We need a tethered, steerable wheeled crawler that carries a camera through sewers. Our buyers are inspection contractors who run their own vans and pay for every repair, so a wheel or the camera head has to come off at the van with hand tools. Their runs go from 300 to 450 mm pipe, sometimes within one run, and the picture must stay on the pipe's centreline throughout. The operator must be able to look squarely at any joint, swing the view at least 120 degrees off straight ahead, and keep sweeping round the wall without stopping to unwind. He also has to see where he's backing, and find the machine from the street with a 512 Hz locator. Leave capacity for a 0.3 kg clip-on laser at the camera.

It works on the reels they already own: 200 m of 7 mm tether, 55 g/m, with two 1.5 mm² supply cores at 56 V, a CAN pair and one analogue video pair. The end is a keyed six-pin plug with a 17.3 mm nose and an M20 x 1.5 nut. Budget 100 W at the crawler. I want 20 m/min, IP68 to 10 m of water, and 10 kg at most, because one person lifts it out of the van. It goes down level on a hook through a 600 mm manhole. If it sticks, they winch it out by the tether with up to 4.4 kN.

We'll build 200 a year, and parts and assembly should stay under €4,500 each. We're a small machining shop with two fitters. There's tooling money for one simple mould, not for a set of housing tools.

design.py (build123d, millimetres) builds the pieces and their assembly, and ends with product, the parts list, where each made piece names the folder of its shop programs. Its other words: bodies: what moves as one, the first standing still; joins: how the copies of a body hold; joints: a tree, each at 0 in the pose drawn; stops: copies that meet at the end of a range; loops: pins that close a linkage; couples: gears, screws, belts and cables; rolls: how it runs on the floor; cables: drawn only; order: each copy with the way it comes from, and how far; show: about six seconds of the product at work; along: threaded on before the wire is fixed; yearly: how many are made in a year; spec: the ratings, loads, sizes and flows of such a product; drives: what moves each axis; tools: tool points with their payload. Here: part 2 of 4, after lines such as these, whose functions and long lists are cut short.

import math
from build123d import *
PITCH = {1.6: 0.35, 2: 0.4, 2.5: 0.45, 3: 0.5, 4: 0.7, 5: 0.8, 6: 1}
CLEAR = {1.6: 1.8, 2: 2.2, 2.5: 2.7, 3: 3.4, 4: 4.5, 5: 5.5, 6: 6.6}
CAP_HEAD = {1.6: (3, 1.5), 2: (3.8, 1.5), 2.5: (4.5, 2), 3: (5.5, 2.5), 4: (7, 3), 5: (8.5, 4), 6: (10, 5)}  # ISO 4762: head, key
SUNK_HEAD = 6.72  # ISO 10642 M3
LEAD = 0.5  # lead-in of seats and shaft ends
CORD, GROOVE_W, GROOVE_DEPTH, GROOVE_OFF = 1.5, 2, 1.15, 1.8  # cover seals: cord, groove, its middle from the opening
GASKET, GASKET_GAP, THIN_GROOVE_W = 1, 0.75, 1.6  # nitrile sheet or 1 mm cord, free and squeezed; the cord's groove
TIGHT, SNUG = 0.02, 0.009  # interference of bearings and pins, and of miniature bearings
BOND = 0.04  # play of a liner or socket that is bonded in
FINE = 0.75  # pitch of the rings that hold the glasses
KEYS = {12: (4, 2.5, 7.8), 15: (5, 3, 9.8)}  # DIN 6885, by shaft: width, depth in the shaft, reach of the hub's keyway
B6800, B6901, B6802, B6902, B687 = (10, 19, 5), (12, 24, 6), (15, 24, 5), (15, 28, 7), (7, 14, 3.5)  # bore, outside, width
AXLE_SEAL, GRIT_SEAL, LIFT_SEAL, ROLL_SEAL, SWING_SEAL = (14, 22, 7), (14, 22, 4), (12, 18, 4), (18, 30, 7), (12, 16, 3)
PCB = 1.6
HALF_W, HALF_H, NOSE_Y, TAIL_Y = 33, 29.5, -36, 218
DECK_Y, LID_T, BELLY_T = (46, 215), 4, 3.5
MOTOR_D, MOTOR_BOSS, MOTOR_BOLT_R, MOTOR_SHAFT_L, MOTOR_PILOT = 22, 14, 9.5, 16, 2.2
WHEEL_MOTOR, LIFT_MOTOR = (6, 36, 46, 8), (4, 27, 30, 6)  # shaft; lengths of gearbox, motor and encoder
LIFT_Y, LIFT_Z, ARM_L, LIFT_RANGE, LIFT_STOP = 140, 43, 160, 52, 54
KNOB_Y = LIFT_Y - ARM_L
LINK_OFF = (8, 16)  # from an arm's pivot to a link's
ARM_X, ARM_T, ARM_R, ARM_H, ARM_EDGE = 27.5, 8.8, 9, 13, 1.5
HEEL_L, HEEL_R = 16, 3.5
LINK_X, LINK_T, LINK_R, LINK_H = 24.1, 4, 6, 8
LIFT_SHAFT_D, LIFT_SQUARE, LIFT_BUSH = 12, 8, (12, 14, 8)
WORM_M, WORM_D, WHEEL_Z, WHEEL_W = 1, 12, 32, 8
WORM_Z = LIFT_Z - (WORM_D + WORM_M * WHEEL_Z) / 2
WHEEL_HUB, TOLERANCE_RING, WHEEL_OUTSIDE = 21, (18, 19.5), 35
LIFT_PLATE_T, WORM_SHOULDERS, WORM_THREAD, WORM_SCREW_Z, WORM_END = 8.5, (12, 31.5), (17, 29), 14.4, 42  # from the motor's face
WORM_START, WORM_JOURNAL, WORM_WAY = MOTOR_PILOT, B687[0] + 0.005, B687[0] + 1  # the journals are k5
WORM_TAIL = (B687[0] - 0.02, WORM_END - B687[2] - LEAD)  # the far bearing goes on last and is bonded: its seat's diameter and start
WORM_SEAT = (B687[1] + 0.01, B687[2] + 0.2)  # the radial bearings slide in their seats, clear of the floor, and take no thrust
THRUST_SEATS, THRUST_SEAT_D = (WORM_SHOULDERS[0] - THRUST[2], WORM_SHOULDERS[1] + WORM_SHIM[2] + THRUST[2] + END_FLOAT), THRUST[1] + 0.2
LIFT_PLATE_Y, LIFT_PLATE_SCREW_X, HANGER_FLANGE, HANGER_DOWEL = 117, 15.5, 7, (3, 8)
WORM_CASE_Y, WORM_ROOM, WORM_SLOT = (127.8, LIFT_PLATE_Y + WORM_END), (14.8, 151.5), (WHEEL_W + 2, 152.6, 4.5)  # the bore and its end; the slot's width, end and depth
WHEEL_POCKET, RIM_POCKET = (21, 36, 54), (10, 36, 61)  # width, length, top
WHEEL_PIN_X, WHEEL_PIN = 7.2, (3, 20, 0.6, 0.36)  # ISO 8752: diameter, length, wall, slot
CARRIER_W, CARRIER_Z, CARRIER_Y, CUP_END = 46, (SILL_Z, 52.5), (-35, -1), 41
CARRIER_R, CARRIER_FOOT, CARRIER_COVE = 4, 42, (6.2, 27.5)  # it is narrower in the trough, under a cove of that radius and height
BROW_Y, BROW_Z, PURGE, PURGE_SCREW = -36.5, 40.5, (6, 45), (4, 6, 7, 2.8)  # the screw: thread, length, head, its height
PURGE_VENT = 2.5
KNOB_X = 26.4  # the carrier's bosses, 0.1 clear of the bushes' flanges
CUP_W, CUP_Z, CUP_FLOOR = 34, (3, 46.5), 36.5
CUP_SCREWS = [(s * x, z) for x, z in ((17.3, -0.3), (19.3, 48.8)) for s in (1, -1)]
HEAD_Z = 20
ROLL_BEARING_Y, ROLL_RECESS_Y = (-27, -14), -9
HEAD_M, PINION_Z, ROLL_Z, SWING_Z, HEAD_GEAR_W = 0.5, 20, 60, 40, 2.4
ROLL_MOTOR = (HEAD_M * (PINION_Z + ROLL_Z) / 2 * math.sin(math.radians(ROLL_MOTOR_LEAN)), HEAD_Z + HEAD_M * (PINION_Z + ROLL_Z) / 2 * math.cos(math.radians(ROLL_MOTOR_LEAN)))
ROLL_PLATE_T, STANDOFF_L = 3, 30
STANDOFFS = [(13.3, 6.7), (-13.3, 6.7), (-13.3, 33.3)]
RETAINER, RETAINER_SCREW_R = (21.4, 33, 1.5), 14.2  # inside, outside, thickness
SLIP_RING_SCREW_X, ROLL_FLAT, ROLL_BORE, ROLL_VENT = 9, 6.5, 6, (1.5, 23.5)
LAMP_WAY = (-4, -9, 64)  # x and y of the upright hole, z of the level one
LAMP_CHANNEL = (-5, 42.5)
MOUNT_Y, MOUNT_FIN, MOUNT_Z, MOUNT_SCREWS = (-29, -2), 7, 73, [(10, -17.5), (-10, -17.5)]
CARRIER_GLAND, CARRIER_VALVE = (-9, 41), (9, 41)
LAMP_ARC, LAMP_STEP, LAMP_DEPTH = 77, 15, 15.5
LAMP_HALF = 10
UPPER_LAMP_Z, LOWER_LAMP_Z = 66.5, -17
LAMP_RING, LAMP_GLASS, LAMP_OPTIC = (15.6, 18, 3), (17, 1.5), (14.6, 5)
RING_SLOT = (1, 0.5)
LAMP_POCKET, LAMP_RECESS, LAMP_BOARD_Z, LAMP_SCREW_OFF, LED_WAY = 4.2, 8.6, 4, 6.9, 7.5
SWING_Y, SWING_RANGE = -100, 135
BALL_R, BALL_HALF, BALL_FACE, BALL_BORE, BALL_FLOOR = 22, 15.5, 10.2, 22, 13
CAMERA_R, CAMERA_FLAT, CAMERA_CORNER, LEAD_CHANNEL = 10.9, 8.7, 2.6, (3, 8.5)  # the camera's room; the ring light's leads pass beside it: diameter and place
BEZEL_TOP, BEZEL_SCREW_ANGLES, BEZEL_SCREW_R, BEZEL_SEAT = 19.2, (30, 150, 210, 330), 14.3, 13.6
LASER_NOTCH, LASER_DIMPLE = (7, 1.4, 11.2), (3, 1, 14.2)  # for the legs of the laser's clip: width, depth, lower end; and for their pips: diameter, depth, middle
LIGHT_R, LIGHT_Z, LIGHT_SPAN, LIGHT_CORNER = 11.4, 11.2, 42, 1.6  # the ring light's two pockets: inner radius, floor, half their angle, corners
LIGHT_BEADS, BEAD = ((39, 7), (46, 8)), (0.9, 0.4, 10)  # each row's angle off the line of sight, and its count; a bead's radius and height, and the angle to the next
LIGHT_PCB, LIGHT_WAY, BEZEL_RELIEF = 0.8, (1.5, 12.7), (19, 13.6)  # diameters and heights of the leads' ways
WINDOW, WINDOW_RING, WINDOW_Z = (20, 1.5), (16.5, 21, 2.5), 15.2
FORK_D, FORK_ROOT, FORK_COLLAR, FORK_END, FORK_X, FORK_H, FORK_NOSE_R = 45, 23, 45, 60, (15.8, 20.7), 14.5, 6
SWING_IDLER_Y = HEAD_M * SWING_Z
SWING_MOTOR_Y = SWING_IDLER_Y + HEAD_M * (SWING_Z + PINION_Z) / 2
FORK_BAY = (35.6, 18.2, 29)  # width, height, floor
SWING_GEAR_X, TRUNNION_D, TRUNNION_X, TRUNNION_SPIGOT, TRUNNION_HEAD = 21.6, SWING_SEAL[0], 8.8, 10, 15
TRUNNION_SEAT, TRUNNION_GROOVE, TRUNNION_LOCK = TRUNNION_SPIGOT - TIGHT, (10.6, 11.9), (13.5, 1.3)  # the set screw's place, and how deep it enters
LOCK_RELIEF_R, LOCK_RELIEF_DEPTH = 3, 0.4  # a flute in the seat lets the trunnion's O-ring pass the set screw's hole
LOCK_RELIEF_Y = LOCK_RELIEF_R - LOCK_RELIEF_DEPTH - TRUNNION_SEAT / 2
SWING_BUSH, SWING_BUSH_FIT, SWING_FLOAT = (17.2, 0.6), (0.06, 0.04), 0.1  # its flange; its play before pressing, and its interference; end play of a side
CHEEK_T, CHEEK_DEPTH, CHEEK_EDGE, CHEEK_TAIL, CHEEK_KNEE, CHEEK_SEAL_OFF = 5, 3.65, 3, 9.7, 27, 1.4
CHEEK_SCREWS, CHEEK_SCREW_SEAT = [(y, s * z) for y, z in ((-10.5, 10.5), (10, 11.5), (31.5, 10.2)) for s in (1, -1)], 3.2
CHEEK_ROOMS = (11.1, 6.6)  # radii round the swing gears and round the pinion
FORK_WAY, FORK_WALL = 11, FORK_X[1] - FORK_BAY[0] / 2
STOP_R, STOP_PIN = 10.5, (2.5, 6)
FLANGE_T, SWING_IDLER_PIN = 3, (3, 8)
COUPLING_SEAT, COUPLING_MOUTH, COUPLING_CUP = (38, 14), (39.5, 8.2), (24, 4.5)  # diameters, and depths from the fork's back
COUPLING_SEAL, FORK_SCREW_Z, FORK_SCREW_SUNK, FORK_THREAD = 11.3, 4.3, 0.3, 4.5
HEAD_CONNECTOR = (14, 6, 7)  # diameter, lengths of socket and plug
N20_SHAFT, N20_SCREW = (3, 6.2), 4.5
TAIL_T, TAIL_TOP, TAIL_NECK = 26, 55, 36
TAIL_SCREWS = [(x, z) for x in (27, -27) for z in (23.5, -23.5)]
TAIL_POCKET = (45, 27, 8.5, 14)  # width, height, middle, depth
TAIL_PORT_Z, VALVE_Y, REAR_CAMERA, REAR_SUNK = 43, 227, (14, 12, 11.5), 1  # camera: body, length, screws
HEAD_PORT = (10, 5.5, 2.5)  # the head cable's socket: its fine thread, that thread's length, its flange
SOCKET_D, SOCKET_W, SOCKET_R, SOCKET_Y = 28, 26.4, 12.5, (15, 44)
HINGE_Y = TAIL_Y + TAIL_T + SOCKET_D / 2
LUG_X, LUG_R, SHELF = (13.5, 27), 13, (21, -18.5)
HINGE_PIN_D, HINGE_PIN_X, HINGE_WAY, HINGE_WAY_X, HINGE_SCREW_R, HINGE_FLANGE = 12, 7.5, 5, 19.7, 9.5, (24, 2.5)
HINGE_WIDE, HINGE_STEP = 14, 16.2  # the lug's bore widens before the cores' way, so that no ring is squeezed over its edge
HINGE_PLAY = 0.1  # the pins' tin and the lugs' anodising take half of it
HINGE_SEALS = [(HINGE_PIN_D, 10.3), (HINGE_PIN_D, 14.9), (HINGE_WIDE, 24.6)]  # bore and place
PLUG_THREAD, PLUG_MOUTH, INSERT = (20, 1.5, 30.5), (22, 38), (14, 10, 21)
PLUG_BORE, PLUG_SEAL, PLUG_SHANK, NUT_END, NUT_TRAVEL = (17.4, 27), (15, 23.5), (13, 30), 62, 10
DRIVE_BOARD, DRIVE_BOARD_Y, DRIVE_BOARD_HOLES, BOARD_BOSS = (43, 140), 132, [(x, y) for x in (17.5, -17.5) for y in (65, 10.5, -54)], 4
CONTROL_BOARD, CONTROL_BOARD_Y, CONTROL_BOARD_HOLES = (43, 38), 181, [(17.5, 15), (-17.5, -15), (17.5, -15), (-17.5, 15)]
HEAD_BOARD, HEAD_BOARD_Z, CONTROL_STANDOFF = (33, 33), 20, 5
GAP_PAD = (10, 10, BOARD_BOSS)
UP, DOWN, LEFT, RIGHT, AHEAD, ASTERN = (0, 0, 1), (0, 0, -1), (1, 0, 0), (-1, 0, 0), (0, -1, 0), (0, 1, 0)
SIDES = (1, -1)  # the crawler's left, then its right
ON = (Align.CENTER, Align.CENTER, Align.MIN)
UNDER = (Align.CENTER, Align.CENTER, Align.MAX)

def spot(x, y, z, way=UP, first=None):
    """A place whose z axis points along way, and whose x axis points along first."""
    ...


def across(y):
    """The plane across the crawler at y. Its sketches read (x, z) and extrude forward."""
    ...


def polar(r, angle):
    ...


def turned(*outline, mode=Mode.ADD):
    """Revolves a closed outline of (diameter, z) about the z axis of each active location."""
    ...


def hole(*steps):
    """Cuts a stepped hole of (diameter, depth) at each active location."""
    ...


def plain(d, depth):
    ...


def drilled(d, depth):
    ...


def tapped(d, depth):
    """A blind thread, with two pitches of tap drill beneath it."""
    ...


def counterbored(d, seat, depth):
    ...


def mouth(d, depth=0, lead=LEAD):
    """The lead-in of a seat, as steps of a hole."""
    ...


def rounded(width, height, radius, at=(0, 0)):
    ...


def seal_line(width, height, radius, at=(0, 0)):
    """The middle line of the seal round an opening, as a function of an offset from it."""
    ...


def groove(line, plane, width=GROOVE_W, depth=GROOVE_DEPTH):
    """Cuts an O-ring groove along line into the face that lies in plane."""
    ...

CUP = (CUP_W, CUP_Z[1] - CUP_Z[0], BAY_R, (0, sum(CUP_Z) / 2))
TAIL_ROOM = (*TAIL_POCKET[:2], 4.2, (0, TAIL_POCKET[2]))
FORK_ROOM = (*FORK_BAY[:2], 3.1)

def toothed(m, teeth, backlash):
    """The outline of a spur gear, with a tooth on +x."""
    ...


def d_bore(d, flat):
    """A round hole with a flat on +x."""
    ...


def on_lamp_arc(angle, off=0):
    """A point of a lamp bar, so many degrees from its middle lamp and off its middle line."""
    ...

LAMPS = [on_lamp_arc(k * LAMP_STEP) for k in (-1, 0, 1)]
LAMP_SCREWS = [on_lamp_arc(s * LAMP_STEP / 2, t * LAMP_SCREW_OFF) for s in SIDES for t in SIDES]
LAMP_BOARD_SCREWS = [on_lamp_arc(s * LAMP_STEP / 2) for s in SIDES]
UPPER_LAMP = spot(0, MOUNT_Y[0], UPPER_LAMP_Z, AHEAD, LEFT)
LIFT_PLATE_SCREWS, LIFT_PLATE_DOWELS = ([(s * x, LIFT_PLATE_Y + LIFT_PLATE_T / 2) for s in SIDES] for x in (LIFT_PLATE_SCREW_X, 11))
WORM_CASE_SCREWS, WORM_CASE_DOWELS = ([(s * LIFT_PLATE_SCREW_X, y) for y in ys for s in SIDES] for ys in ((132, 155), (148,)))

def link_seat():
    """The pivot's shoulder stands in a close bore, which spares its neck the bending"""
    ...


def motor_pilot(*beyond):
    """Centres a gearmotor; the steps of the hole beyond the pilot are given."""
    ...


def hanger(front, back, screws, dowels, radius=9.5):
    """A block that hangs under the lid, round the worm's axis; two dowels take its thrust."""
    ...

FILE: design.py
def make_lift_plate():
    """Carries the lift motor and the worm's near bearings; its web takes the thrust when the lift presses down"""
    (seat, depth), way = WORM_SEAT, WORM_WAY
    with BuildPart() as plate:
        add(hanger(LIFT_PLATE_Y, LIFT_PLATE_Y + LIFT_PLATE_T, LIFT_PLATE_SCREWS, LIFT_PLATE_DOWELS))
        with Locations(spot(0, LIFT_PLATE_Y, WORM_Z, AHEAD)):
            motor_pilot((seat, MOTOR_PILOT), (seat, WORM_START + depth), (way, WORM_START + depth), (way, THRUST_SEATS[0]), (THRUST_SEAT_D, THRUST_SEATS[0]), (THRUST_SEAT_D, LIFT_PLATE_T))
            with PolarLocations(MOTOR_BOLT_R, 4, 45):
                plain(CLEAR[2], LIFT_PLATE_T)
    return plate.part


def make_worm_case():
    """Holds the grease round the worm, and the wheel dips in through its slot; its web takes the thrust when the lift carries"""
    (front, back), (room, end), way = WORM_CASE_Y, WORM_ROOM, WORM_WAY
    with BuildPart() as case:
        add(hanger(front, back, WORM_CASE_SCREWS, WORM_CASE_DOWELS))
        with Locations(spot(0, front, WORM_Z, AHEAD)):
            web = LIFT_PLATE_Y + THRUST_SEATS[1] - front
            hole((room, 0), (room, end - front), (THRUST_SEAT_D, end - front), (THRUST_SEAT_D, web), (way, web), (way, back - front))
        with Locations(spot(0, back, WORM_Z, ASTERN)):
            hole(*mouth(WORM_SEAT[0], lead=0.3), WORM_SEAT)
        with BuildSketch(Plane.XY.offset(HALF_H)):
            add(rounded(WORM_SLOT[0], 2 * (WORM_SLOT[1] - front), 2.1, (0, front)))
        extrude(amount=-WORM_SLOT[2], mode=Mode.SUBTRACT)
    return case.part


# ---------------------------------------------------------------- lift
WORM_LEAD, WORM_ROOT, WORM_TIP = math.pi * WORM_M, WORM_D - 2.5 * WORM_M, WORM_D + 2 * WORM_M
WORM_GAP = WORM_LEAD / 2 + 0.08 - 2.5 * WORM_M * math.tan(math.radians(20))  # width of the groove's floor
WORM_PHASE = LIFT_Y - LIFT_PLATE_Y - WORM_LEAD / 2  # where a groove crosses +x


def make_worm():
    """Single start, right hand, case-hardened, with a radial and a thrust bearing at each end; its origin is the lift motor's face"""
    start, (z0, z1), (near, far), journal, neck = WORM_START, WORM_THREAD, WORM_SHOULDERS, WORM_JOURNAL, WORM_ROOT - 0.3
    flare, first = (WORM_TIP + 1 - WORM_ROOT) / 2 * math.tan(math.radians(20)), WORM_PHASE - 3 * WORM_LEAD
    with BuildPart() as worm:
        turned((0, start), (journal - 0.6, start), (journal, start + 0.3), (journal, near), (neck, near), (neck, z0), (WORM_TIP, z0), (WORM_TIP, z1), (neck, z1), (neck, far), (journal, far),
               (journal, WORM_TAIL[1]), WORM_TAIL, (WORM_TAIL[0], WORM_END - 0.3), (WORM_TAIL[0] - 0.6, WORM_END), (0, WORM_END))
        section = Face(Wire.make_polygon([(d / 2, 0, first + z) for d, z in ((WORM_ROOT, -WORM_GAP / 2), (WORM_TIP + 1, -WORM_GAP / 2 - flare), (WORM_TIP + 1, WORM_GAP / 2 + flare), (WORM_ROOT, WORM_GAP / 2))]))
        turn = Solid.sweep(section, Wire([Edge.make_helix(WORM_LEAD, WORM_LEAD, WORM_D / 2, (0, 0, first))]), is_frenet=True)
        for k in range(1, 6):
            add(Pos(0, 0, k * WORM_LEAD) * turn, mode=Mode.SUBTRACT)
        with Locations(spot(0, 0, start, DOWN)):
            drilled(LIFT_MOTOR[0] + 0.02, MOTOR_SHAFT_L - start + 1.5)
        with Locations(spot(neck / 2, 0, WORM_SCREW_Z, LEFT)):
            plain(3, neck / 2)  # M3 for the set screw
    return worm.part


def make_wheel_hub():
    """Pinned to the lift shaft; the worm wheel sits on it with a tolerance ring, which slips when the raised head is caught"""
    half, seat = WHEEL_POCKET[0] / 2 - 0.2, TOLERANCE_RING[0]
    with BuildPart() as hub:
        turned((0, -half), (seat - 2 * LEAD, -half), (seat, LEAD - half), (seat, WHEEL_W / 2), (WHEEL_HUB, WHEEL_W / 2), (WHEEL_HUB, half), (0, half))
        with Locations((0, 0, half)):
            hole(*mouth(LIFT_SHAFT_D), (LIFT_SHAFT_D, 2 * half - LEAD), (LIFT_SHAFT_D + 2 * LEAD, 2 * half))
        with Locations(spot(WHEEL_HUB / 2, 0, WHEEL_PIN_X, LEFT)):
            plain(WHEEL_PIN[0], WHEEL_HUB)
    return hub.part


def make_lift_shaft():
    d, end = LIFT_SHAFT_D - 0.04, ARM_X + ARM_T - 0.3
    with BuildPart() as shaft:
        Cylinder(d / 2, 2 * ARM_X)
        chamfer(shaft.edges().filter_by(GeomType.CIRCLE), 0.3)
        with BuildSketch():
            Rectangle(LIFT_SQUARE - 0.04, LIFT_SQUARE - 0.04)
            Circle(5.3, mode=Mode.INTERSECT)
        extrude(amount=end, both=True)
        with Locations((0, 0, end), spot(0, 0, -end, DOWN)):
            tapped(4, 10)
        with Locations(spot(d / 2, 0, WHEEL_PIN_X, LEFT)):
            plain(WHEEL_PIN[0], d)  # for the worm wheel's pin
    return shaft.part


def lever(radius, height, blend):
    """Two eyes, ARM_L apart about the origin, with a slimmer bar between them."""
    with BuildSketch(mode=Mode.PRIVATE) as outline:
        Rectangle(ARM_L, height)
        with Locations((ARM_L / 2, 0), (-ARM_L / 2, 0)):
            Circle(radius)
        fillet([v for v in outline.vertices() if abs(abs(v.Y) - height / 2) < 0.01], blend)
    return outline.sketch


HEEL_ANGLE = LIFT_STOP - math.degrees(math.asin((LIFT_Z - HALF_H - LID_T - HEEL_R) / HEEL_L))


def make_lift_arm():
    """Its square hole, on +x, sits on the lift shaft; the heel behind it lands on the lid, and ends the lift."""
    with BuildPart() as arm:
        with BuildSketch() as outline:
            add(lever(ARM_R, ARM_H, 20))
            with Locations((ARM_L / 2, 0)), PolarLocations(HEEL_L / 2, 1, HEEL_ANGLE):
                SlotCenterToCenter(HEEL_L, 2 * HEEL_R)
            fillet([v for v in outline.vertices() if v.X > ARM_L / 2 and abs(math.hypot(v.X - ARM_L / 2, v.Y) - ARM_R) < 0.01], 3.2)
        extrude(amount=ARM_T)
        chamfer(arm.edges().group_by(Axis.Z)[0] + arm.edges().group_by(Axis.Z)[-1], ARM_EDGE)
        with Locations((0, 0, ARM_T)):
            with Locations((-ARM_L / 2, 0)):
                plain(10, ARM_T)
            with Locations((ARM_L / 2, 0)):
                Box(LIFT_SQUARE, LIFT_SQUARE, ARM_T, align=UNDER, mode=Mode.SUBTRACT)
    return arm.part


def make_level_link():
    """Keeps the carrier level"""
    with BuildPart() as link:
        extrude(lever(LINK_R, LINK_H, 12), amount=LINK_T)
        with Locations((0, 0, LINK_T)), GridLocations(ARM_L, 0, 2, 1):
            plain(7, LINK_T)
    return link.part


# ---------------------------------------------------------------- carrier
ROLL_SEAL_Y = CARRIER_Y[0] + ROLL_SEAL[2]
ROLL_GEAR_Y = (ROLL_BEARING_Y[1] + B6802[2], CARRIER_Y[1] - 0.6)
CIRCLIP_Y = ROLL_GEAR_Y[1] - 2.5
RETAINER_SCREWS = [polar(RETAINER_SCREW_R, 45 + 90 * k) for k in range(4)]


def carrier_outline():
    (cove, height), (bottom, top) = CARRIER_COVE, CARRIER_Z
    with BuildSketch(mode=Mode.PRIVATE) as outline:
        with Locations((0, bottom)):
            Rectangle(CARRIER_W, top - bottom, align=(Align.CENTER, Align.MIN))
            with GridLocations(CARRIER_FOOT + 2 * cove, 0, 2, 1):
                SlotCenterToCenter(2 * (height - bottom), 2 * cove, rotation=90, mode=Mode.SUBTRACT)
        rows = outline.vertices().group_by(Axis.Y)
        fillet(rows[0] + rows[-1], CARRIER_R)
    return outline.sketch


def make_carrier():
    front, back = CARRIER_Y
    with BuildPart() as carrier:
        with BuildSketch(across(back)):
            add(carrier_outline())
        extrude(amount=back - BROW_Y)
        with Locations((0, BROW_Y, BROW_Z)):  # the face is set back under the brow
            Box(CARRIER_W, front - BROW_Y, BROW_Z - CARRIER_Z[0], align=(Align.CENTER, Align.MIN, Align.MAX), mode=Mode.SUBTRACT)
        for s in SIDES:
            with Locations(spot(s * KNOB_X, KNOB_Y, LIFT_Z, (s, 0, 0))):
                Cylinder(5.2, KNOB_X - CARRIER_W / 2, align=UNDER)
                tapped(6, 12.5)
        with BuildSketch(across(back)):  # for the roll gear and its pinion
            with Locations((0, HEAD_Z)):
                Circle(16.6)
            with Locations(ROLL_MOTOR):
                Circle(7.4)
        extrude(amount=back - ROLL_RECESS_Y, mode=Mode.SUBTRACT)
        with Locations(spot(0, ROLL_RECESS_Y, HEAD_Z, ASTERN)):
            seat = ROLL_RECESS_Y - ROLL_BEARING_Y[0]
            hole(*mouth(B6802[1] - TIGHT, lead=0.3), (B6802[1] - TIGHT, seat), (21, seat), (21, ROLL_RECESS_Y - front))
        with Locations(spot(0, front, HEAD_Z, AHEAD)):
            hole(*mouth(ROLL_SEAL[1]), (ROLL_SEAL[1], ROLL_SEAL[2]))
        with Locations(spot(PURGE[0], BROW_Y, PURGE[1], AHEAD)):
            d, length, head, sunk = PURGE_SCREW  # its head, and the ring under it, lie on a flat seat
            hole((head + 0.4, 0), (head + 0.4, sunk), (d, sunk), (d, sunk + length + 1.2), (d - PITCH[d], sunk + length + 1.2), (d - PITCH[d], sunk + length + 2.6), (PURGE_VENT, sunk + length + 2.85),
                 (PURGE_VENT, ROLL_RECESS_Y - BROW_Y))
        with Locations(spot(LAMP_CHANNEL[0], back, LAMP_CHANNEL[1], ASTERN)):  # way of the lamp's lead
            drilled(6, 12)
        with Locations((*LAMP_WAY[:2], CARRIER_Z[1])):
            hole((9, 0), (9, GASKET_GAP), (4.5, GASKET_GAP), (4.5, CARRIER_Z[1] - LAMP_CHANNEL[1]))
        with Locations(*[(x, y, CARRIER_Z[1]) for x, y in MOUNT_SCREWS]):
            tapped(3, 5.3)
        with Locations(*[spot(x, back, z, ASTERN) for x, z in CUP_SCREWS]):
            tapped(3, 6)
        with Locations(*[spot(x, back, z, ASTERN) for x, z in STANDOFFS]):
            tapped(2, 4.8)
        with Locations(*[spot(x, ROLL_RECESS_Y, HEAD_Z + z, ASTERN) for x, z in RETAINER_SCREWS]):
            tapped(2, 5)
    return carrier.part


def make_carrier_cover():
    """A deep cup over the roll motor, the slip ring and the head board"""
    with BuildPart() as cup:
        with BuildSketch(across(CUP_END)):
            add(carrier_outline())
        extrude(amount=CUP_END - CARRIER_Y[1])
        with BuildSketch(across(CUP_FLOOR)):
            add(rounded(*CUP))
        extrude(amount=CUP_FLOOR - CARRIER_Y[1], mode=Mode.SUBTRACT)
        groove(seal_line(*CUP), across(CARRIER_Y[1]))
        with Locations(*[spot(x, CUP_END, z, ASTERN) for x, z in CUP_SCREWS]):
            counterbored(3, CUP_END - CARRIER_Y[1] - 20, CUP_END - CARRIER_Y[1])
        with Locations(*[spot(x, CUP_END, z, ASTERN) for x, z in (CARRIER_GLAND, CARRIER_VALVE)]):
            plain(8, CUP_END - CUP_FLOOR)  # M8 x 1.25 for the gland, M8 x 1 for the valve
    return cup.part


def make_roll_plate():
    """Carries the roll motor and the slip ring"""
    front, back = CARRIER_Y[1], CARRIER_Y[1] + ROLL_PLATE_T
    with BuildPart() as plate:
        with BuildSketch(across(back)):
            add(rounded(CUP[0] - 0.2, CUP[1] - 0.2, CUP[2] - 0.1, CUP[3]))  # it centres the cover
            with Locations((LAMP_CHANNEL[0], CUP_Z[1])):
                SlotOverall(14, 6.4, rotation=90, mode=Mode.SUBTRACT)
        extrude(amount=ROLL_PLATE_T)
        face = lambda x, z: spot(x, front, z, AHEAD)
        for d, places in ((7, [(0, HEAD_Z)]), (4.2, [ROLL_MOTOR]), (CLEAR[2], STANDOFFS), (2, [(s * SLIP_RING_SCREW_X, HEAD_Z) for s in SIDES])):
            with Locations(*[face(*p) for p in places]):
                plain(d, ROLL_PLATE_T)
        with Locations(*[face(ROLL_MOTOR[0] + s * N20_SCREW, ROLL_MOTOR[1]) for s in SIDES]):
            counterbored(1.6, ROLL_PLATE_T - 1.5, ROLL_PLATE_T)
    return plate.part


def make_roll_shaft():
    """The head plugs onto its spigot, which holds the socket of the slip ring's leads. Its origin is the face that bears on the fork; z runs to the rear."""
    z = lambda y: y - SWING_Y - FORK_END
    d, track, clip, end = B6802[0], ROLL_SEAL[0], z(CIRCLIP_Y), z(ROLL_GEAR_Y[1])
    seat, nose, wide, step = COUPLING_SEAT[0] - 0.06, 0.3 - COUPLING_SEAT[1], COUPLING_MOUTH[0] - 0.06, 0.2 - COUPLING_MOUTH[1]
    floor, near, far = COUPLING_SEAT[0] - 2 * GROOVE_DEPTH, GROOVE_W / 2 - COUPLING_SEAL, -GROOVE_W / 2 - COUPLING_SEAL
    with BuildPart() as shaft:
        turned((0, nose), (seat - 0.6, nose), (seat, nose + 0.3), (seat, far), (floor, far), (floor, near), (seat, near), (seat, step - 0.75), (wide, step), (wide, 0),
               (FORK_D, 0), (FORK_D, FLANGE_T - LEAD), (FORK_D - 2 * LEAD, FLANGE_T), (track, FLANGE_T), (track, z(ROLL_BEARING_Y[0]) - 1.2), (track - 1, z(ROLL_BEARING_Y[0])), (d, z(ROLL_BEARING_Y[0])),
               (d, clip), (14.3, clip), (14.3, clip + 1.1), (d, clip + 1.1), (d, end - LEAD), (d - 2 * LEAD, end), (0, end))
        with Locations(spot(0, 0, nose, DOWN)):  # room for the plug, the socket's seat, and the leads' way
            cup, socket = -nose - COUPLING_CUP[1], HEAD_CONNECTOR[0] + BOND
            hole((COUPLING_CUP[0], 0), (COUPLING_CUP[0], cup), (socket, cup), (socket, -nose), (ROLL_BORE + 6, -nose), (ROLL_BORE, 3 - nose), (ROLL_BORE, end - nose))
        with Locations((ROLL_FLAT, 0, z(ROLL_GEAR_Y[0]))):  # drives the gear
            Box(2, d, end, align=(Align.MIN, Align.CENTER, Align.MIN), mode=Mode.SUBTRACT)
        with Locations(spot(d / 2, 0, ROLL_VENT[1], LEFT)):  # lets the gas on into fork and ball
            plain(ROLL_VENT[0], d / 2)
        with PolarLocations(0, 4), Locations(spot(wide / 2, 0, -FORK_SCREW_Z, LEFT)):
            tapped(3, FORK_THREAD)
    return shaft.part


def make_bearing_retainer():
    """Takes a blow on the head from the bearings' outer rings into the carrier"""
    with BuildPart() as retainer:
        with BuildSketch():
            Circle(RETAINER[1] / 2)
            Circle(RETAINER[0] / 2, mode=Mode.SUBTRACT)
            with Locations(*RETAINER_SCREWS):
                Circle(CLEAR[2] / 2, mode=Mode.SUBTRACT)
        extrude(amount=RETAINER[2])
    return retainer.part


def make_bearing_spacer():
    with BuildPart() as spacer:
        length = ROLL_BEARING_Y[1] - ROLL_BEARING_Y[0] - B6802[2]
        turned((21, 0), (B6802[1] - 0.1, 0), (B6802[1] - 0.1, length), (21, length))
    return spacer.part


def make_roll_gear():
    length, width = ROLL_GEAR_Y[1] - ROLL_GEAR_Y[0], 3.6
    with BuildPart() as gear:
        with BuildSketch(Plane.XY.offset(length - width)):
            add(toothed(HEAD_M, ROLL_Z, 0.04))
        extrude(amount=width)
        turned((0, 0), (17.6, 0), (17.6, LEAD), (20, LEAD), (20, length), (0, length))
        with Locations((0, 0, length)):
            plain(23, ROLL_GEAR_Y[1] - CIRCLIP_Y)  # room for the circlip
        extrude(d_bore(B6802[0] + 0.04, ROLL_FLAT + 0.02), amount=length, mode=Mode.SUBTRACT)
    return gear.part


def make_head_pinion():
    with BuildPart() as pinion:
        with BuildSketch():
            add(toothed(HEAD_M, PINION_Z, 0.04))
            add(d_bore(N20_SHAFT[0] + 0.04, 1.02), mode=Mode.SUBTRACT)
        extrude(amount=HEAD_GEAR_W)
    return pinion.part


# ---------------------------------------------------------------- lamps
def banana(half, reach=LAMP_STEP):
    """The outline of a lamp bar: an arc slot through its lamps."""
    with BuildSketch(mode=Mode.PRIVATE) as outline:
        SlotArc(Edge.make_three_point_arc(on_lamp_arc(-reach), on_lamp_arc(0), on_lamp_arc(reach)), 2 * half)
    return outline.sketch


def ring_thread(d, height):
    """The fine thread of a retaining ring, as steps of a hole."""
    return (d, 0), (d, height + FINE), (d - FINE, height + FINE)

def make_lamp_bar():
    glass = LAMP_RING[2] + LAMP_GLASS[1]
    with BuildPart() as bar:
        extrude(Pos(0, 0, -GASKET_GAP) * banana(LAMP_HALF), amount=LAMP_DEPTH + GASKET_GAP, dir=UP)
        extrude(banana(LAMP_RECESS), amount=GASKET_GAP, dir=DOWN, mode=Mode.SUBTRACT)  # the rim that is left sets the gasket's squeeze
        extrude(banana(LAMP_POCKET), amount=LAMP_BOARD_Z, mode=Mode.SUBTRACT)  # for the board, which lies on its floor in thermal paste
        with Locations(*[spot(x, y, LAMP_BOARD_Z, DOWN) for x, y in LAMP_BOARD_SCREWS]):
            tapped(2, 4.2)
        with Locations((0, 0, LAMP_DEPTH)):
            with Locations(*LAMPS):
                hole(*ring_thread(*LAMP_RING[1:]), (LAMP_RING[1] - FINE, glass + GASKET_GAP), (LAMP_OPTIC[0] + 0.2, glass + GASKET_GAP), (LAMP_OPTIC[0] + 0.2, glass + LAMP_OPTIC[1]),
                     (LED_WAY, glass + LAMP_OPTIC[1]), (LED_WAY, LAMP_DEPTH))
            with Locations(*LAMP_SCREWS):
                counterbored(2, LAMP_DEPTH + GASKET_GAP - 12, LAMP_DEPTH)
    return bar.part


def make_lamp_gasket():
    with BuildPart() as gasket:
        with BuildSketch():
            add(banana(LAMP_RECESS - 0.2))
            add(banana(LAMP_POCKET - 0.2, 4), mode=Mode.SUBTRACT)
            for s in SIDES:
                for t in SIDES:  # notches for the screws
                    SlotArc(Edge.make_line(*[on_lamp_arc(s * LAMP_STEP / 2, t * off) for off in (LAMP_SCREW_OFF, LAMP_HALF)]), CLEAR[2], mode=Mode.SUBTRACT)
        extrude(amount=GASKET)
    return gasket.part


def retaining_ring(inside, outside, height):
    """Screwed in flush with threadlocker, which squeezes the seal under the glass by a quarter."""
    with BuildPart() as ring:
        turned((inside, 0), (outside - 0.4, 0), (outside, 0.2), (outside, height), (inside, height))
        with Locations((0, 0, height)):  # slots for the spanner
            Box(outside, RING_SLOT[0], RING_SLOT[1], align=UNDER, mode=Mode.SUBTRACT)
    return ring.part


def make_lamp_ring():
    return retaining_ring(*LAMP_RING)


def make_lamp_mount():
    """Stands on the carrier; holds the upper lamp bar and the level links."""
    front, back = MOUNT_Y
    with BuildPart() as mount:
        with BuildSketch(across(back)):
            with Locations((0, CARRIER_Z[1])):
                Rectangle(CARRIER_W, MOUNT_Z - CARRIER_Z[1], align=(Align.CENTER, Align.MIN))
        extrude(amount=back - front - MOUNT_FIN)
        chamfer(mount.edges().filter_by(Axis.X).group_by(Axis.Z)[-1].sort_by(Axis.Y)[-1], 4)
        with BuildSketch(across(front + MOUNT_FIN)) as fin:
            with Locations((0, UPPER_LAMP_Z)):
                add(banana(LAMP_HALF))
            with Locations((0, CARRIER_Z[1])):
                Rectangle(CARRIER_W, 10, align=(Align.CENTER, Align.MIN))
        extrude(amount=MOUNT_FIN)
        with Locations(UPPER_LAMP):
            with Locations(*LAMP_SCREWS):
                tapped(2, 4.6)
        with Locations(spot(LAMP_WAY[0], front, LAMP_WAY[2], AHEAD)):  # way of the lamp's lead
            drilled(4, LAMP_WAY[1] - front)
        with Locations(spot(*LAMP_WAY[:2], CARRIER_Z[1], DOWN)):
            drilled(5, LAMP_WAY[2] - CARRIER_Z[1] + 1)
        with Locations(*[(x, y, MOUNT_Z) for x, y in MOUNT_SCREWS]):
            plain(CLEAR[3], MOUNT_Z - CARRIER_Z[1])
        with Locations(*[spot(s * CARRIER_W / 2, KNOB_Y + LINK_OFF[0], LIFT_Z + LINK_OFF[1], (s, 0, 0)) for s in SIDES]):
            link_seat()
    return mount.part


# ---------------------------------------------------------------- head
BEZEL_PLACES = [polar(BEZEL_SCREW_R, angle) for angle in BEZEL_SCREW_ANGLES]
SPIGOT, CAMERA_PIN_Z = 3.5, 6


def make_fork():
    inner, outer = FORK_X
    with BuildPart() as fork:
        with BuildSketch(across(FORK_COLLAR)) as section:  # a round base, widened by the arms
            Circle(FORK_D / 2)
            Rectangle(2 * outer, 2 * FORK_H)
            fillet([v for v in section.vertices() if abs(abs(v.Y) - FORK_H) < 0.01 and abs(v.X) < outer - 1], 5.2)
        extrude(amount=FORK_COLLAR - FORK_ROOT + 3)
        with BuildSketch(Plane.YZ) as slopes:  # the base slopes down to the arms
            rise = FORK_D / 2 + 1 - FORK_H
            for s in SIDES:
                Polygon(*[(y, s * z) for y, z in ((0, FORK_H), (FORK_ROOT, FORK_H), (FORK_ROOT + rise, FORK_H + rise), (0, FORK_H + rise))[::s]], align=None)
            fillet([v for v in slopes.vertices() if abs(v.X - FORK_ROOT) < 0.01], 5.2)
        extrude(amount=FORK_D, both=True, mode=Mode.SUBTRACT)
        with BuildSketch(Plane.YZ) as arms:
            with Locations((-FORK_H, 0)):
                Rectangle(FORK_H + FORK_ROOT - 3, 2 * FORK_H, align=(Align.MIN, Align.CENTER))
            fillet(arms.vertices().group_by(Axis.X)[0], FORK_NOSE_R)
        extrude(amount=outer, both=True)
        with Locations((0, 0, 0), Rot(0, 180, 0)), Locations((outer, 0, 0)):
            Box(FORK_D, 2 * FORK_COLLAR, FORK_D, align=(Align.MIN, Align.CENTER, Align.CENTER), mode=Mode.SUBTRACT)
        with Locations(spot(0, FORK_COLLAR, 0, ASTERN)):
            Cylinder(FORK_D / 2, FORK_END - FORK_COLLAR, align=ON)
        with Locations((0, FORK_ROOT, 0)):
            Box(2 * inner, 2 * FORK_ROOT, FORK_D, align=(Align.CENTER, Align.MAX, Align.CENTER), mode=Mode.SUBTRACT)
        with BuildSketch(across(FORK_END)):  # for the swing motor
            add(rounded(*FORK_ROOM))
        extrude(amount=FORK_END - FORK_BAY[2], mode=Mode.SUBTRACT)
        with Locations(spot(0, FORK_END, 0, ASTERN)):  # takes the roll shaft's spigot; the mouth is wider, so that the seal passes the screw holes freely
            (seat, depth), (wide, step) = COUPLING_SEAT, COUPLING_MOUTH
            hole((wide, 0), (wide, step), (seat, step + (wide - seat) / 2), (seat, depth))
            with PolarLocations(0, 4), Locations(spot(FORK_D / 2, 0, -FORK_SCREW_Z, LEFT)):
                rim = SUNK_HEAD + 2 * FORK_SCREW_SUNK
                hole((rim, 0), (CLEAR[3], (rim - CLEAR[3]) / 2), (CLEAR[3], (FORK_D - seat) / 2))
        for s in SIDES:
            arm = lambda y, z=0: spot(s * outer, y, z, (s, 0, 0))
            with Locations(arm(0)):
                hole(*mouth(SWING_SEAL[1], lead=0.3), (SWING_SEAL[1], outer - inner))
            with Locations(*[arm(y, z) for y, z in CHEEK_SCREWS if y < FORK_ROOT]):
                plain(1.6, outer - inner)
            with Locations(*[arm(y, z) for y, z in CHEEK_SCREWS if y > FORK_ROOT]):
                tapped(1.6, 3.3)
            if s > 0:  # this arm carries the gears
                with Locations(arm(SWING_IDLER_Y)):
                    plain(SWING_IDLER_PIN[0] - TIGHT, outer - inner)
                with Locations(arm(SWING_MOTOR_Y)):
                    plain(4.2, FORK_WALL)
                with Locations(*[arm(SWING_MOTOR_Y, t * N20_SCREW) for t in SIDES]):
                    counterbored(1.6, FORK_WALL - 1.5, FORK_WALL)
            else:  # and this one the camera's lead and the stop pin
                with Locations(arm(SWING_MOTOR_Y)):
                    plain(FORK_WAY, FORK_WALL + 2.2)
                with Locations(arm(STOP_R)):
                    plain(STOP_PIN[0] - TIGHT, outer - inner)
    return fork.part


def cheek_outline():
    """A blunt nose round the swing axis, tapering to a round at the motor."""
    turn = math.degrees(math.acos((FORK_H - CHEEK_TAIL) / (SWING_MOTOR_Y - CHEEK_KNEE)))
    (y0, z0), (y1, z1), flat = polar(FORK_H, turn), polar(CHEEK_TAIL, turn), FORK_H - FORK_NOSE_R
    with BuildSketch(mode=Mode.PRIVATE) as outline:
        with BuildLine():
            Line((-FORK_H, flat), (-FORK_H, -flat))
            ThreePointArc((SWING_MOTOR_Y + y1, z1), (SWING_MOTOR_Y + CHEEK_TAIL, 0), (SWING_MOTOR_Y + y1, -z1))
            for s in SIDES:
                RadiusArc((-FORK_H, s * flat), (-flat, s * FORK_H), s * FORK_NOSE_R)
                Line((-flat, s * FORK_H), (CHEEK_KNEE, s * FORK_H))
                RadiusArc((CHEEK_KNEE, s * FORK_H), (CHEEK_KNEE + y0, s * z0), s * FORK_H)
                Line((CHEEK_KNEE + y0, s * z0), (SWING_MOTOR_Y + y1, s * z1))
        make_face()
    return outline.sketch


def cheek_room(off=0):
    """The room for the three swing gears, with a waist at each pair of screws"""
    with BuildSketch(mode=Mode.PRIVATE) as room:
        with Locations((0, 0), (SWING_IDLER_Y, 0)):
            Circle(CHEEK_ROOMS[0] + off)
        with Locations((SWING_MOTOR_Y, 0)):
            Circle(CHEEK_ROOMS[1] + off)
        fillet([v for v in room.vertices() if abs(v.Y) > 1], 4.4 - off)
    return room.sketch


def cheek_seal(off):
    return cheek_room(CHEEK_SEAL_OFF + off)


def make_arm_cover():
    """Lies metal to metal on the arm, with an O-ring inside its screws."""
    with BuildPart() as cover:
        extrude(cheek_outline(), amount=CHEEK_T)
        fillet(cover.edges().group_by(Axis.Z)[-1], CHEEK_EDGE)
        extrude(cheek_room(), amount=CHEEK_DEPTH, mode=Mode.SUBTRACT)
        groove(cheek_seal, Plane(z_dir=DOWN, x_dir=LEFT, origin=(0, 0, 0)), THIN_GROOVE_W, GASKET_GAP)
        with Locations(*[(y, z, CHEEK_T) for y, z in CHEEK_SCREWS]):
            counterbored(1.6, CHEEK_T - CHEEK_SCREW_SEAT, CHEEK_T)
    return cover.part


def camera_room(off=0):
    """A round with two flats, which leave the trunnions their long seats"""
    with BuildSketch(mode=Mode.PRIVATE) as room:
        Circle(CAMERA_R + off)
        Rectangle(2 * (CAMERA_FLAT + off), 2 * BALL_BORE, mode=Mode.INTERSECT)
        fillet([v for v in room.vertices() if abs(v.Y) > 1], CAMERA_CORNER + off)
    return room.sketch


def make_camera_ball():
    reach = SWING_RANGE + 2  # with the groove's play, the pin stops the ball three degrees past its range
    with BuildPart() as ball:
        Sphere(BALL_R, rotation=(0, 90, 0))
        with Locations((0, -BALL_FACE, 0)):
            Box(2 * BALL_HALF, 2 * BALL_R, 3 * BALL_R, align=(Align.CENTER, Align.MIN, Align.CENTER), mode=Mode.INTERSECT)
        with Locations(spot(0, -BALL_FACE, 0, AHEAD, LEFT)):
            hole(*mouth(BALL_BORE), (BALL_BORE, SPIGOT + 0.3))  # for the bezel
            with Locations(*BEZEL_PLACES):
                tapped(1.6, 5.2)
            with GridLocations(2 * TRUNNION_LOCK[0], 0, 2, 1):
                plain(2, BALL_FACE)  # M2 for the trunnions' set screws, under the bezel
            with Locations((-LEAD_CHANNEL[1], 0)):
                plain(LEAD_CHANNEL[0], BALL_FACE)
        with BuildSketch(across(BALL_FLOOR)):
            add(camera_room())
        extrude(amount=BALL_FLOOR + BALL_FACE, mode=Mode.SUBTRACT)
        with Locations(spot(0, BALL_FLOOR, CAMERA_PIN_Z, AHEAD)):
            drilled(3, 2.5)
        with Locations(spot(BALL_HALF, 0, 0, LEFT)):
            hole(*mouth(TRUNNION_SEAT, lead=0.3), (TRUNNION_SEAT, 2 * BALL_HALF - 0.3), (TRUNNION_SEAT + 0.6, 2 * BALL_HALF))
        with Locations(*[spot(s * TRUNNION_LOCK[0], LOCK_RELIEF_Y, 0, (s, 0, 0), ASTERN) for s in SIDES]):  # each flute's round end leads the ring into the seat
            Cylinder(LOCK_RELIEF_R, BALL_HALF - TRUNNION_LOCK[0], align=ON, mode=Mode.SUBTRACT)
            Sphere(LOCK_RELIEF_R, mode=Mode.SUBTRACT)
        with BuildSketch(Plane.YZ.offset(-BALL_HALF)):  # for the stop pin
            SlotArc(Edge.make_three_point_arc(polar(STOP_R, -reach), (STOP_R, 0), polar(STOP_R, reach)), STOP_PIN[0] + 0.4)
        extrude(amount=1.3, mode=Mode.SUBTRACT)
    return ball.part


def sector(inside, outside, span, corner):
    """A piece of a ring about +y, span degrees to each side."""
    with BuildSketch(mode=Mode.PRIVATE) as outline:
        with BuildLine():
            for r in (inside, outside):
                ThreePointArc(polar(r, 90 - span), (0, r), polar(r, 90 + span))
            for s in SIDES:
                Line(polar(inside, 90 + s * span), polar(outside, 90 + s * span))
        make_face()
        fillet(outline.vertices(), corner)
    return outline.sketch


LIGHT_BOARD = (LIGHT_R + 0.1, 17.8, LIGHT_SPAN - 3, 1.6)


def make_bezel():
    """Its z axis is the line of sight, from the middle of the ball. The ring light lies in two pockets, over and under the window."""
    spigot, foot, (relief, roof) = BALL_BORE - 0.06, BALL_FACE - SPIGOT, BEZEL_RELIEF
    with BuildPart() as bezel:
        Sphere(BALL_R)
        with Locations((0, 0, BALL_FACE)):
            Box(2 * BALL_HALF, 3 * BALL_R, BEZEL_TOP - BALL_FACE, align=ON, mode=Mode.INTERSECT)
        turned((0, foot), (spigot - 0.6, foot), (spigot, foot + 0.3), (spigot, foot + 1), (BALL_BORE - 1.5, foot + 1), (BALL_BORE - 1.5, foot + 2.4), (spigot, foot + 2.4), (spigot, BALL_FACE), (0, BALL_FACE))
        with Locations((0, 0, BEZEL_TOP)):
            ledge = BEZEL_TOP - WINDOW_Z  # the window lies on it, which sets its seal's squeeze
            hole(*ring_thread(*WINDOW_RING[1:]), (WINDOW_RING[1] - FINE, ledge), (19.2, ledge), (19.2, ledge + GASKET_GAP), (16, ledge + GASKET_GAP), (16, BEZEL_TOP - roof), (relief, BEZEL_TOP - roof), (relief, BEZEL_TOP - foot))
            with Locations(*BEZEL_PLACES):
                counterbored(1.6, BEZEL_TOP - BEZEL_SEAT, BEZEL_TOP - BALL_FACE)
        with BuildSketch(Plane.XY.offset(LIGHT_Z)), PolarLocations(0, 2):
            add(sector(LIGHT_R, BALL_R + 2, LIGHT_SPAN, LIGHT_CORNER))
        extrude(amount=BALL_R, mode=Mode.SUBTRACT)
        with PolarLocations(0, 2, 90), Locations(spot(LIGHT_R + 1, 0, LIGHT_WAY[1], LEFT)):  # ways of the ring light's leads, which are potted
            plain(LIGHT_WAY[0], 4)
        (width, deep, end), (d, sunk, middle) = LASER_NOTCH, LASER_DIMPLE
        for s in SIDES:  # seats for the laser's clip, which keep its legs clear of the fork
            with BuildSketch(Plane.YZ.offset(s * BALL_HALF)):
                with Locations((0, BEZEL_TOP)):
                    SlotOverall(2 * (BEZEL_TOP - end), width, rotation=90)
            extrude(amount=-s * deep, mode=Mode.SUBTRACT)
            with Locations(spot(s * (BALL_HALF - deep), 0, middle, (s, 0, 0))):
                plain(d, sunk)
    return bezel.part


def make_light_cover():
    """Clear; it is bedded in clear epoxy over a board of the ring light, and fills out the bezel's dome. Two rows of beads scatter the light."""
    with BuildPart() as cover:
        with BuildSketch(Plane.XY.offset(LIGHT_Z + LIGHT_PCB)):
            add(sector(LIGHT_R + BOND, BALL_R + 2, LIGHT_SPAN - 0.2, LIGHT_CORNER))
        extrude(amount=BEZEL_TOP - 1.2 - LIGHT_Z - LIGHT_PCB)
        Sphere(BALL_R, mode=Mode.INTERSECT)
        for off_axis, count in LIGHT_BEADS:
            r, z = polar(BALL_R + BEAD[1] - BEAD[0], 90 - off_axis)
            with Locations(*[(*polar(r, 90 + BEAD[2] * (k - (count - 1) / 2)), z) for k in range(count)]):
                Sphere(BEAD[0])
        with BuildSketch(Plane.XY.offset(LIGHT_Z + LIGHT_PCB)):  # room for the LEDs and the leads
            add(sector(LIGHT_R - 2, 16.8, LIGHT_SPAN - 5, 0.5))
        extrude(amount=1.4, mode=Mode.SUBTRACT)
    return cover.part


def make_window_ring():
    return retaining_ring(*WINDOW_RING)


TRUNNION_COLLAR, TRUNNION_BORE, TRUNNION_NOTCH = FORK_X[1] + SWING_BUSH[1] + SWING_FLOAT, 4.5, LEAD_CHANNEL[1] + LEAD_CHANNEL[0] / 2


def trunnion(*head):
    """Its spigot is pressed into the ball up to the shoulder and sealed by an O-ring; a set screw in its hole on -x keeps it in and takes the torque."""
    spigot, floor, (near, far) = TRUNNION_SPIGOT, TRUNNION_SPIGOT - 2 * GASKET_GAP, TRUNNION_GROOVE
    with BuildPart() as stub:
        turned((spigot - 0.6, TRUNNION_X), (spigot, TRUNNION_X + 0.3), (spigot, near), (floor, near), (floor, far), (spigot, far), (spigot, BALL_HALF), (TRUNNION_D - 0.6, BALL_HALF), (TRUNNION_D, BALL_HALF + 0.4),
               (TRUNNION_D, TRUNNION_COLLAR), (TRUNNION_HEAD, TRUNNION_COLLAR), *head)
        with Locations(spot(-spigot / 2, 0, TRUNNION_LOCK[0], RIGHT)):
            drilled(2, TRUNNION_LOCK[1])
    return stub.part


def make_drive_trunnion():
    """With the swing gear cut on its head, and a thread for a puller"""
    with BuildPart() as stub:
        add(trunnion((TRUNNION_HEAD, SWING_GEAR_X), (0, SWING_GEAR_X), (0, TRUNNION_X)))
        with BuildSketch(Plane.XY.offset(SWING_GEAR_X)):
            add(toothed(HEAD_M, SWING_Z, 0.04))
        extrude(amount=HEAD_GEAR_W)
        with Locations((0, 0, SWING_GEAR_X + HEAD_GEAR_W)):
            tapped(4, 5)
    return stub.part


def make_wire_trunnion():
    """Hollow, with a flared mouth for the camera's lead, and a notch in its tip for the ring light's"""
    end = TRUNNION_COLLAR + 0.8
    with BuildPart() as stub:
        add(trunnion((TRUNNION_HEAD, end), (TRUNNION_BORE + 3, end), (TRUNNION_BORE, end - 1.5), (TRUNNION_BORE, TRUNNION_X)))
        Box(TRUNNION_D, LEAD_CHANNEL[0], TRUNNION_NOTCH, align=(Align.MAX, Align.CENTER, Align.MIN), mode=Mode.SUBTRACT)
    return stub.part


def make_swing_bush():
    """A plain bearing, which a knock on the camera doesn't dent; it stands on the arm's outer face"""
    bore, seat, foot = TRUNNION_D + SWING_BUSH_FIT[0], SWING_SEAL[1] + SWING_BUSH_FIT[1], FORK_X[0] + SWING_SEAL[2] - FORK_X[1]
    with BuildPart() as bush:
        turned((bore, foot), (seat - 0.4, foot), (seat, foot + 0.2), (seat, 0), (SWING_BUSH[0], 0), SWING_BUSH, (bore, SWING_BUSH[1]))
    return bush.part


def make_swing_idler():
    with BuildPart() as idler:
        with BuildSketch():
            add(toothed(HEAD_M, SWING_Z, 0.04))
            Circle(3.04 / 2, mode=Mode.SUBTRACT)
        extrude(amount=CHEEK_DEPTH - 0.2)
    return idler.part


TAIL_FACE = TAIL_Y + TAIL_T
HINGE_SCREWS = [(HINGE_Y, s * HINGE_SCREW_R) for s in SIDES]
REAR_FLANGE = (32, 18, 3)
REAR_SEAT_Y = TAIL_FACE - REAR_SUNK - REAR_FLANGE[2]  # the camera lies under the face that stops the socket


def make_tail_block():
    """Closes the hull, and carries the cable hinge, the rear camera, the head cable's socket and the valve"""
    shelf = -SOCKET_D / 2
    with BuildPart() as tail:
        with BuildSketch(across(TAIL_FACE)) as outline:
            RectangleRounded(2 * HALF_W, 2 * HALF_H, 5)
            with Locations((0, TAIL_TOP)):
                RectangleRounded(TAIL_NECK, TAIL_TOP, 6, align=(Align.CENTER, Align.MAX))
            fillet([v for v in outline.vertices() if abs(abs(v.X) - TAIL_NECK / 2) + abs(v.Y - HALF_H) < 0.01], 6.2)
        extrude(amount=TAIL_T)
        with BuildSketch(Plane.YZ) as lug:
            Polygon((TAIL_FACE, SHELF[1]), (HINGE_Y + SHELF[0], SHELF[1]), (HINGE_Y + SHELF[0], shelf), (HINGE_Y + LUG_R, shelf), (HINGE_Y + LUG_R, LUG_R), (TAIL_FACE, LUG_R), align=None)
            fillet(lug.vertices().group_by(Axis.Y)[-1].sort_by(Axis.X)[-1], LUG_R)
        extrude(amount=LUG_X[1], both=True)
        with BuildSketch(across(HINGE_Y + SHELF[0])):
            add(rounded(2 * LUG_X[0], 40, 4.2, (0, shelf + 20)))
        extrude(amount=HINGE_Y + SHELF[0] - TAIL_FACE, mode=Mode.SUBTRACT)
        with BuildSketch(across(TAIL_Y + TAIL_POCKET[3])):
            add(rounded(*TAIL_ROOM))
        extrude(amount=TAIL_POCKET[3], mode=Mode.SUBTRACT)
        groove(seal_line(*TAIL_ROOM), across(TAIL_Y))
        with BuildSketch(across(TAIL_FACE)):
            with Locations((0, TAIL_PORT_Z)):
                SlotOverall(REAR_FLANGE[0] + 0.4, REAR_FLANGE[1] + 0.4)
        extrude(amount=TAIL_FACE - REAR_SEAT_Y, mode=Mode.SUBTRACT)
        with Locations(spot(0, REAR_SEAT_Y, TAIL_PORT_Z, ASTERN, LEFT)):
            hole(*mouth(REAR_CAMERA[0] + 0.1), (REAR_CAMERA[0] + 0.1, REAR_SEAT_Y - VALVE_Y - 1))
            with GridLocations(2 * REAR_CAMERA[2], 0, 2, 1):
                tapped(2, 5.5)
        with Locations((0, VALVE_Y, TAIL_TOP)):
            hole((8, 0), (8, 5.5), (7, 5.5), (7, TAIL_TOP - TAIL_POCKET[2]))  # M8 x 1 for the valve
        with Locations(spot(0, TAIL_Y, TAIL_PORT_Z, AHEAD)):
            d, length = HEAD_PORT[0], HEAD_PORT[1] + LEAD
            hole((d, 0), (d, length), (d - 1, length), (d - 1, VALVE_Y + 2 - TAIL_Y))  # M10 x 1 for the head cable's socket
        with Locations(*[spot(x, TAIL_FACE, z, ASTERN) for x, z in TAIL_SCREWS]):
            counterbored(5, TAIL_T - 20, TAIL_T)
        for s in SIDES:
            with Locations(spot(s * HINGE_WAY_X, TAIL_Y, 0, AHEAD)):
                plain(HINGE_WAY, HINGE_Y - TAIL_Y)
            with Locations(spot(s * LUG_X[1], HINGE_Y, 0, (s, 0, 0))):
                hole(*mouth(HINGE_WIDE), (HINGE_WIDE, LUG_X[1] - HINGE_STEP - 1), (HINGE_PIN_D, LUG_X[1] - HINGE_STEP), (HINGE_PIN_D, LUG_X[1] - LUG_X[0]))
            with Locations(*[spot(s * LUG_X[1], y, z, (s, 0, 0)) for y, z in HINGE_SCREWS]):
                tapped(2, 4.5)
    return tail.part


LOCK_PIN_Y = (PLUG_MOUTH[1] + SOCKET_Y[1]) / 2


def make_cable_socket():
    """Its origin lies on the hinge; the tether's plug seals in its bore, and the plug's nut screws into its M20 x 1.5 thread"""
    (start, end), core = SOCKET_Y, PLUG_THREAD[0] - PLUG_THREAD[1]
    with BuildPart() as socket:
        with BuildSketch(Plane.YZ):
            Circle(SOCKET_R)
            Rectangle(start, 2 * SOCKET_R, align=(Align.MIN, Align.CENTER))
        extrude(amount=SOCKET_W / 2, both=True)
        chamfer([e for e in socket.edges() if abs(abs(e.center().X) - SOCKET_W / 2) < 0.01 and e.center().Y < start - 1], 1.5)
        with Locations(spot(0, end, 0, ASTERN)):
            turned((0, 0), (SOCKET_D - 2, 0), (SOCKET_D, -1), (SOCKET_D, start - end), (0, start - end))
            hole(*mouth(PLUG_MOUTH[0] + 0.1), (PLUG_MOUTH[0] + 0.1, end - PLUG_MOUTH[1]), (PLUG_THREAD[0], end - PLUG_MOUTH[1]), (PLUG_THREAD[0], end - PLUG_THREAD[2]), (core, end - PLUG_THREAD[2]),
                 (core, end - PLUG_BORE[1] - 1.2), (PLUG_BORE[0], end - PLUG_BORE[1]), (PLUG_BORE[0], end - INSERT[2]),
                 (INSERT[0] + 0.05, end - INSERT[2]), (INSERT[0] + 0.05, end - INSERT[1]), (10, end - INSERT[1]), (10, end))
        with Locations(spot(SOCKET_W / 2, 0, 0, LEFT)):
            d = HINGE_PIN_D
            hole(*mouth(d), (d, SOCKET_W - LEAD), (d + 2 * LEAD, SOCKET_W))
        with Locations(spot(SOCKET_D / 2, LOCK_PIN_Y, 0, LEFT)):
            plain(3, SOCKET_D / 2)  # M3 for the lock pin, a set screw that keeps the nut from unscrewing
    return socket.part


def make_hinge_pin():
    """Tinned, for the aluminium's sake. The tether's supply runs through the left one, CAN and video through the right, and out of the window on +y. The cores are drawn in through its open end"""
    d, wide, (flange, thick) = HINGE_PIN_D - HINGE_PLAY, HINGE_WIDE - HINGE_PLAY, HINGE_FLANGE
    top = LUG_X[1] + thick
    inner, middle, outer = ([(bore - HINGE_PLAY, z - 0.7), (bore - 2 * GASKET_GAP, z - 0.7), (bore - 2 * GASKET_GAP, z + 0.7), (bore - HINGE_PLAY, z + 0.7)] for bore, z in HINGE_SEALS)
    with BuildPart() as pin:
        turned((0, HINGE_PIN_X), (d - 2 * LEAD, HINGE_PIN_X), (d, HINGE_PIN_X + LEAD), *inner, *middle, (d, HINGE_STEP + 0.2), (wide, HINGE_STEP + 1.2), *outer,
               (wide, LUG_X[1]), (flange, LUG_X[1]), (flange, top - LEAD), (flange - 2 * LEAD, top), (0, top))
        with Locations((0, 0, top)):
            hole((8, 0), (8, 7), (7, 7), (7, 9), (6.5, 9.15), (6.5, top - HINGE_PIN_X))  # M8 x 1 for its plug
        with Locations(spot(0, wide / 2, HINGE_WAY_X, ASTERN)):
            plain(HINGE_WAY, wide / 2)
        with Locations((0, 0, top)), GridLocations(2 * HINGE_SCREW_R, 0, 2, 1):
            plain(CLEAR[2], thick)
    return pin.part


# ---------------------------------------------------------------- bare boards
HEAD_BOARD_HOLES = [(x, z - HEAD_BOARD_Z) for x, z in STANDOFFS]
LAMP_BOARD_HALF = LAMP_POCKET - 0.2


def bare_board(outline, holes, d):
    with BuildPart() as board:
        with BuildSketch():
            add(outline)
            with Locations(*holes):
                Circle(CLEAR[d] / 2, mode=Mode.SUBTRACT)
        extrude(amount=PCB)
    return board.part


def make_drive_board():
    return bare_board(rounded(*DRIVE_BOARD, 4), DRIVE_BOARD_HOLES, 2.5)


def make_control_board():
    return bare_board(rounded(*CONTROL_BOARD, 4), CONTROL_BOARD_HOLES, 2.5)


def make_head_board():
    return bare_board(rounded(*HEAD_BOARD, 5.7), HEAD_BOARD_HOLES, 2)


def make_lamp_board():
    return bare_board(banana(LAMP_BOARD_HALF), LAMP_BOARD_SCREWS, 2)


def make_light_board():
    with BuildPart() as board:
        extrude(sector(*LIGHT_BOARD), amount=LIGHT_PCB)
    return board.part


# ---------------------------------------------------------------- bought parts
def key_socket(across_flats, z, depth):
    with BuildSketch(Plane.XY.offset(z), mode=Mode.PRIVATE) as hexagon:
        RegularPolygon(across_flats / 2, 6, major_radius=False)
    extrude(hexagon.sketch, amount=-depth, mode=Mode.SUBTRACT)


def tip(d, length):
    return (0, -length), (0.76 * d, -length), (d, 0.12 * d - length)


def make_cap_screw(d, length):
    head, key = CAP_HEAD[d]
    with BuildPart() as screw:
        turned(*tip(d, length), (d, 0), (head, 0), (head, 0.9 * d), (head - 0.2 * d, d), (0, d))
        key_socket(key, d, 0.55 * d)
    return screw.part


def make_sunk_screw(length):
    with BuildPart() as screw:
        turned(*tip(3, length), (3, (3 - SUNK_HEAD) / 2), (SUNK_HEAD, 0), (0, 0))
        key_socket(2, 0, 1.3)
    return screw.part


def make_set_screw(d, length, key):
    with BuildPart() as screw:
        turned(*tip(d, length), (d, 0), (0, 0))
        key_socket(key, 0, 1.5)
    return screw.part


def make_shoulder_screw(d, length, thread, thread_length, head, height):
    with BuildPart() as screw:
        turned(*tip(thread, thread_length), (thread, -2), (0.76 * thread, -2), (0.76 * thread, 0), (d - 0.03, 0), (d - 0.03, length), (head, length), (head, length + height - 0.8), (head - 1.6, length + height), (0, length + height))
        key_socket(d / 2, length + height, 0.6 * height)
    return screw.part


def make_sleeve(inside, outside, length):
    with BuildPart() as sleeve:
        turned((inside, 0), (outside, 0), (outside, length), (inside, length))
    return sleeve.part


def make_disc(d, thickness):
    with BuildPart() as disc:
        Cylinder(d / 2, thickness, align=ON)
    return disc.part


def make_gap_pad():
    """As the drive board squeezes it, by 11 percent."""
    with BuildPart() as pad:
        Box(*GAP_PAD, align=ON)
    return pad.part


def make_dowel(d, length):
    with BuildPart() as dowel:
        Cylinder(d / 2, length, align=ON)
        chamfer(dowel.edges().filter_by(GeomType.CIRCLE), 0.1 * d)
    return dowel.part


def make_spring_pin(d, length, wall, slot):
    """As its hole squeezes it; the slot faces -y."""
    with BuildPart() as pin:
        Cylinder(d / 2, length)
        chamfer(pin.edges().filter_by(GeomType.CIRCLE), wall / 2)
        Hole(d / 2 - wall)
        with Locations((0, -d / 2)):
            Box(slot, d, length, mode=Mode.SUBTRACT)
    return pin.part


def make_key(shaft, middle, length):
    """As it lies in its shaft's keyway, on +x."""
    width, depth, _ = KEYS[shaft]
    with BuildPart() as key:
        with BuildSketch(Plane.YZ.offset(shaft / 2 - depth)):
            with Locations((0, middle)):
                SlotOverall(length, width, rotation=90)
        extrude(amount=width)
        chamfer(key.edges().group_by(Axis.X)[-1], 0.25)
    return key.part


def make_inner_ring(bore, outside, width):
    return make_sleeve(bore, bore + 0.32 * (outside - bore), width)


def make_outer_ring(bore, outside, width):
    inside = bore + 0.36 * (outside - bore)
    with BuildPart() as ring:
        turned((inside, 0), (outside - 0.6, 0), (outside, 0.3), (outside, width - 0.3), (outside - 0.6, width), (inside, width))
    return ring.part


def make_thrust_washer(bore, outside, height):
    """The housing's washer of a thrust ball bearing."""
    return make_sleeve(bore + 0.2, outside, 0.3 * height)


def make_thrust_race(bore, outside, height):
    with BuildPart() as race:
        turned((bore, height), (bore, 0.7 * height), (bore + 1, 0.7 * height), (bore + 1, 0.31 * height), (outside - 1, 0.31 * height), (outside - 1, 0.7 * height), (outside - 0.2, 0.7 * height), (outside - 0.2, height))
    return race.part
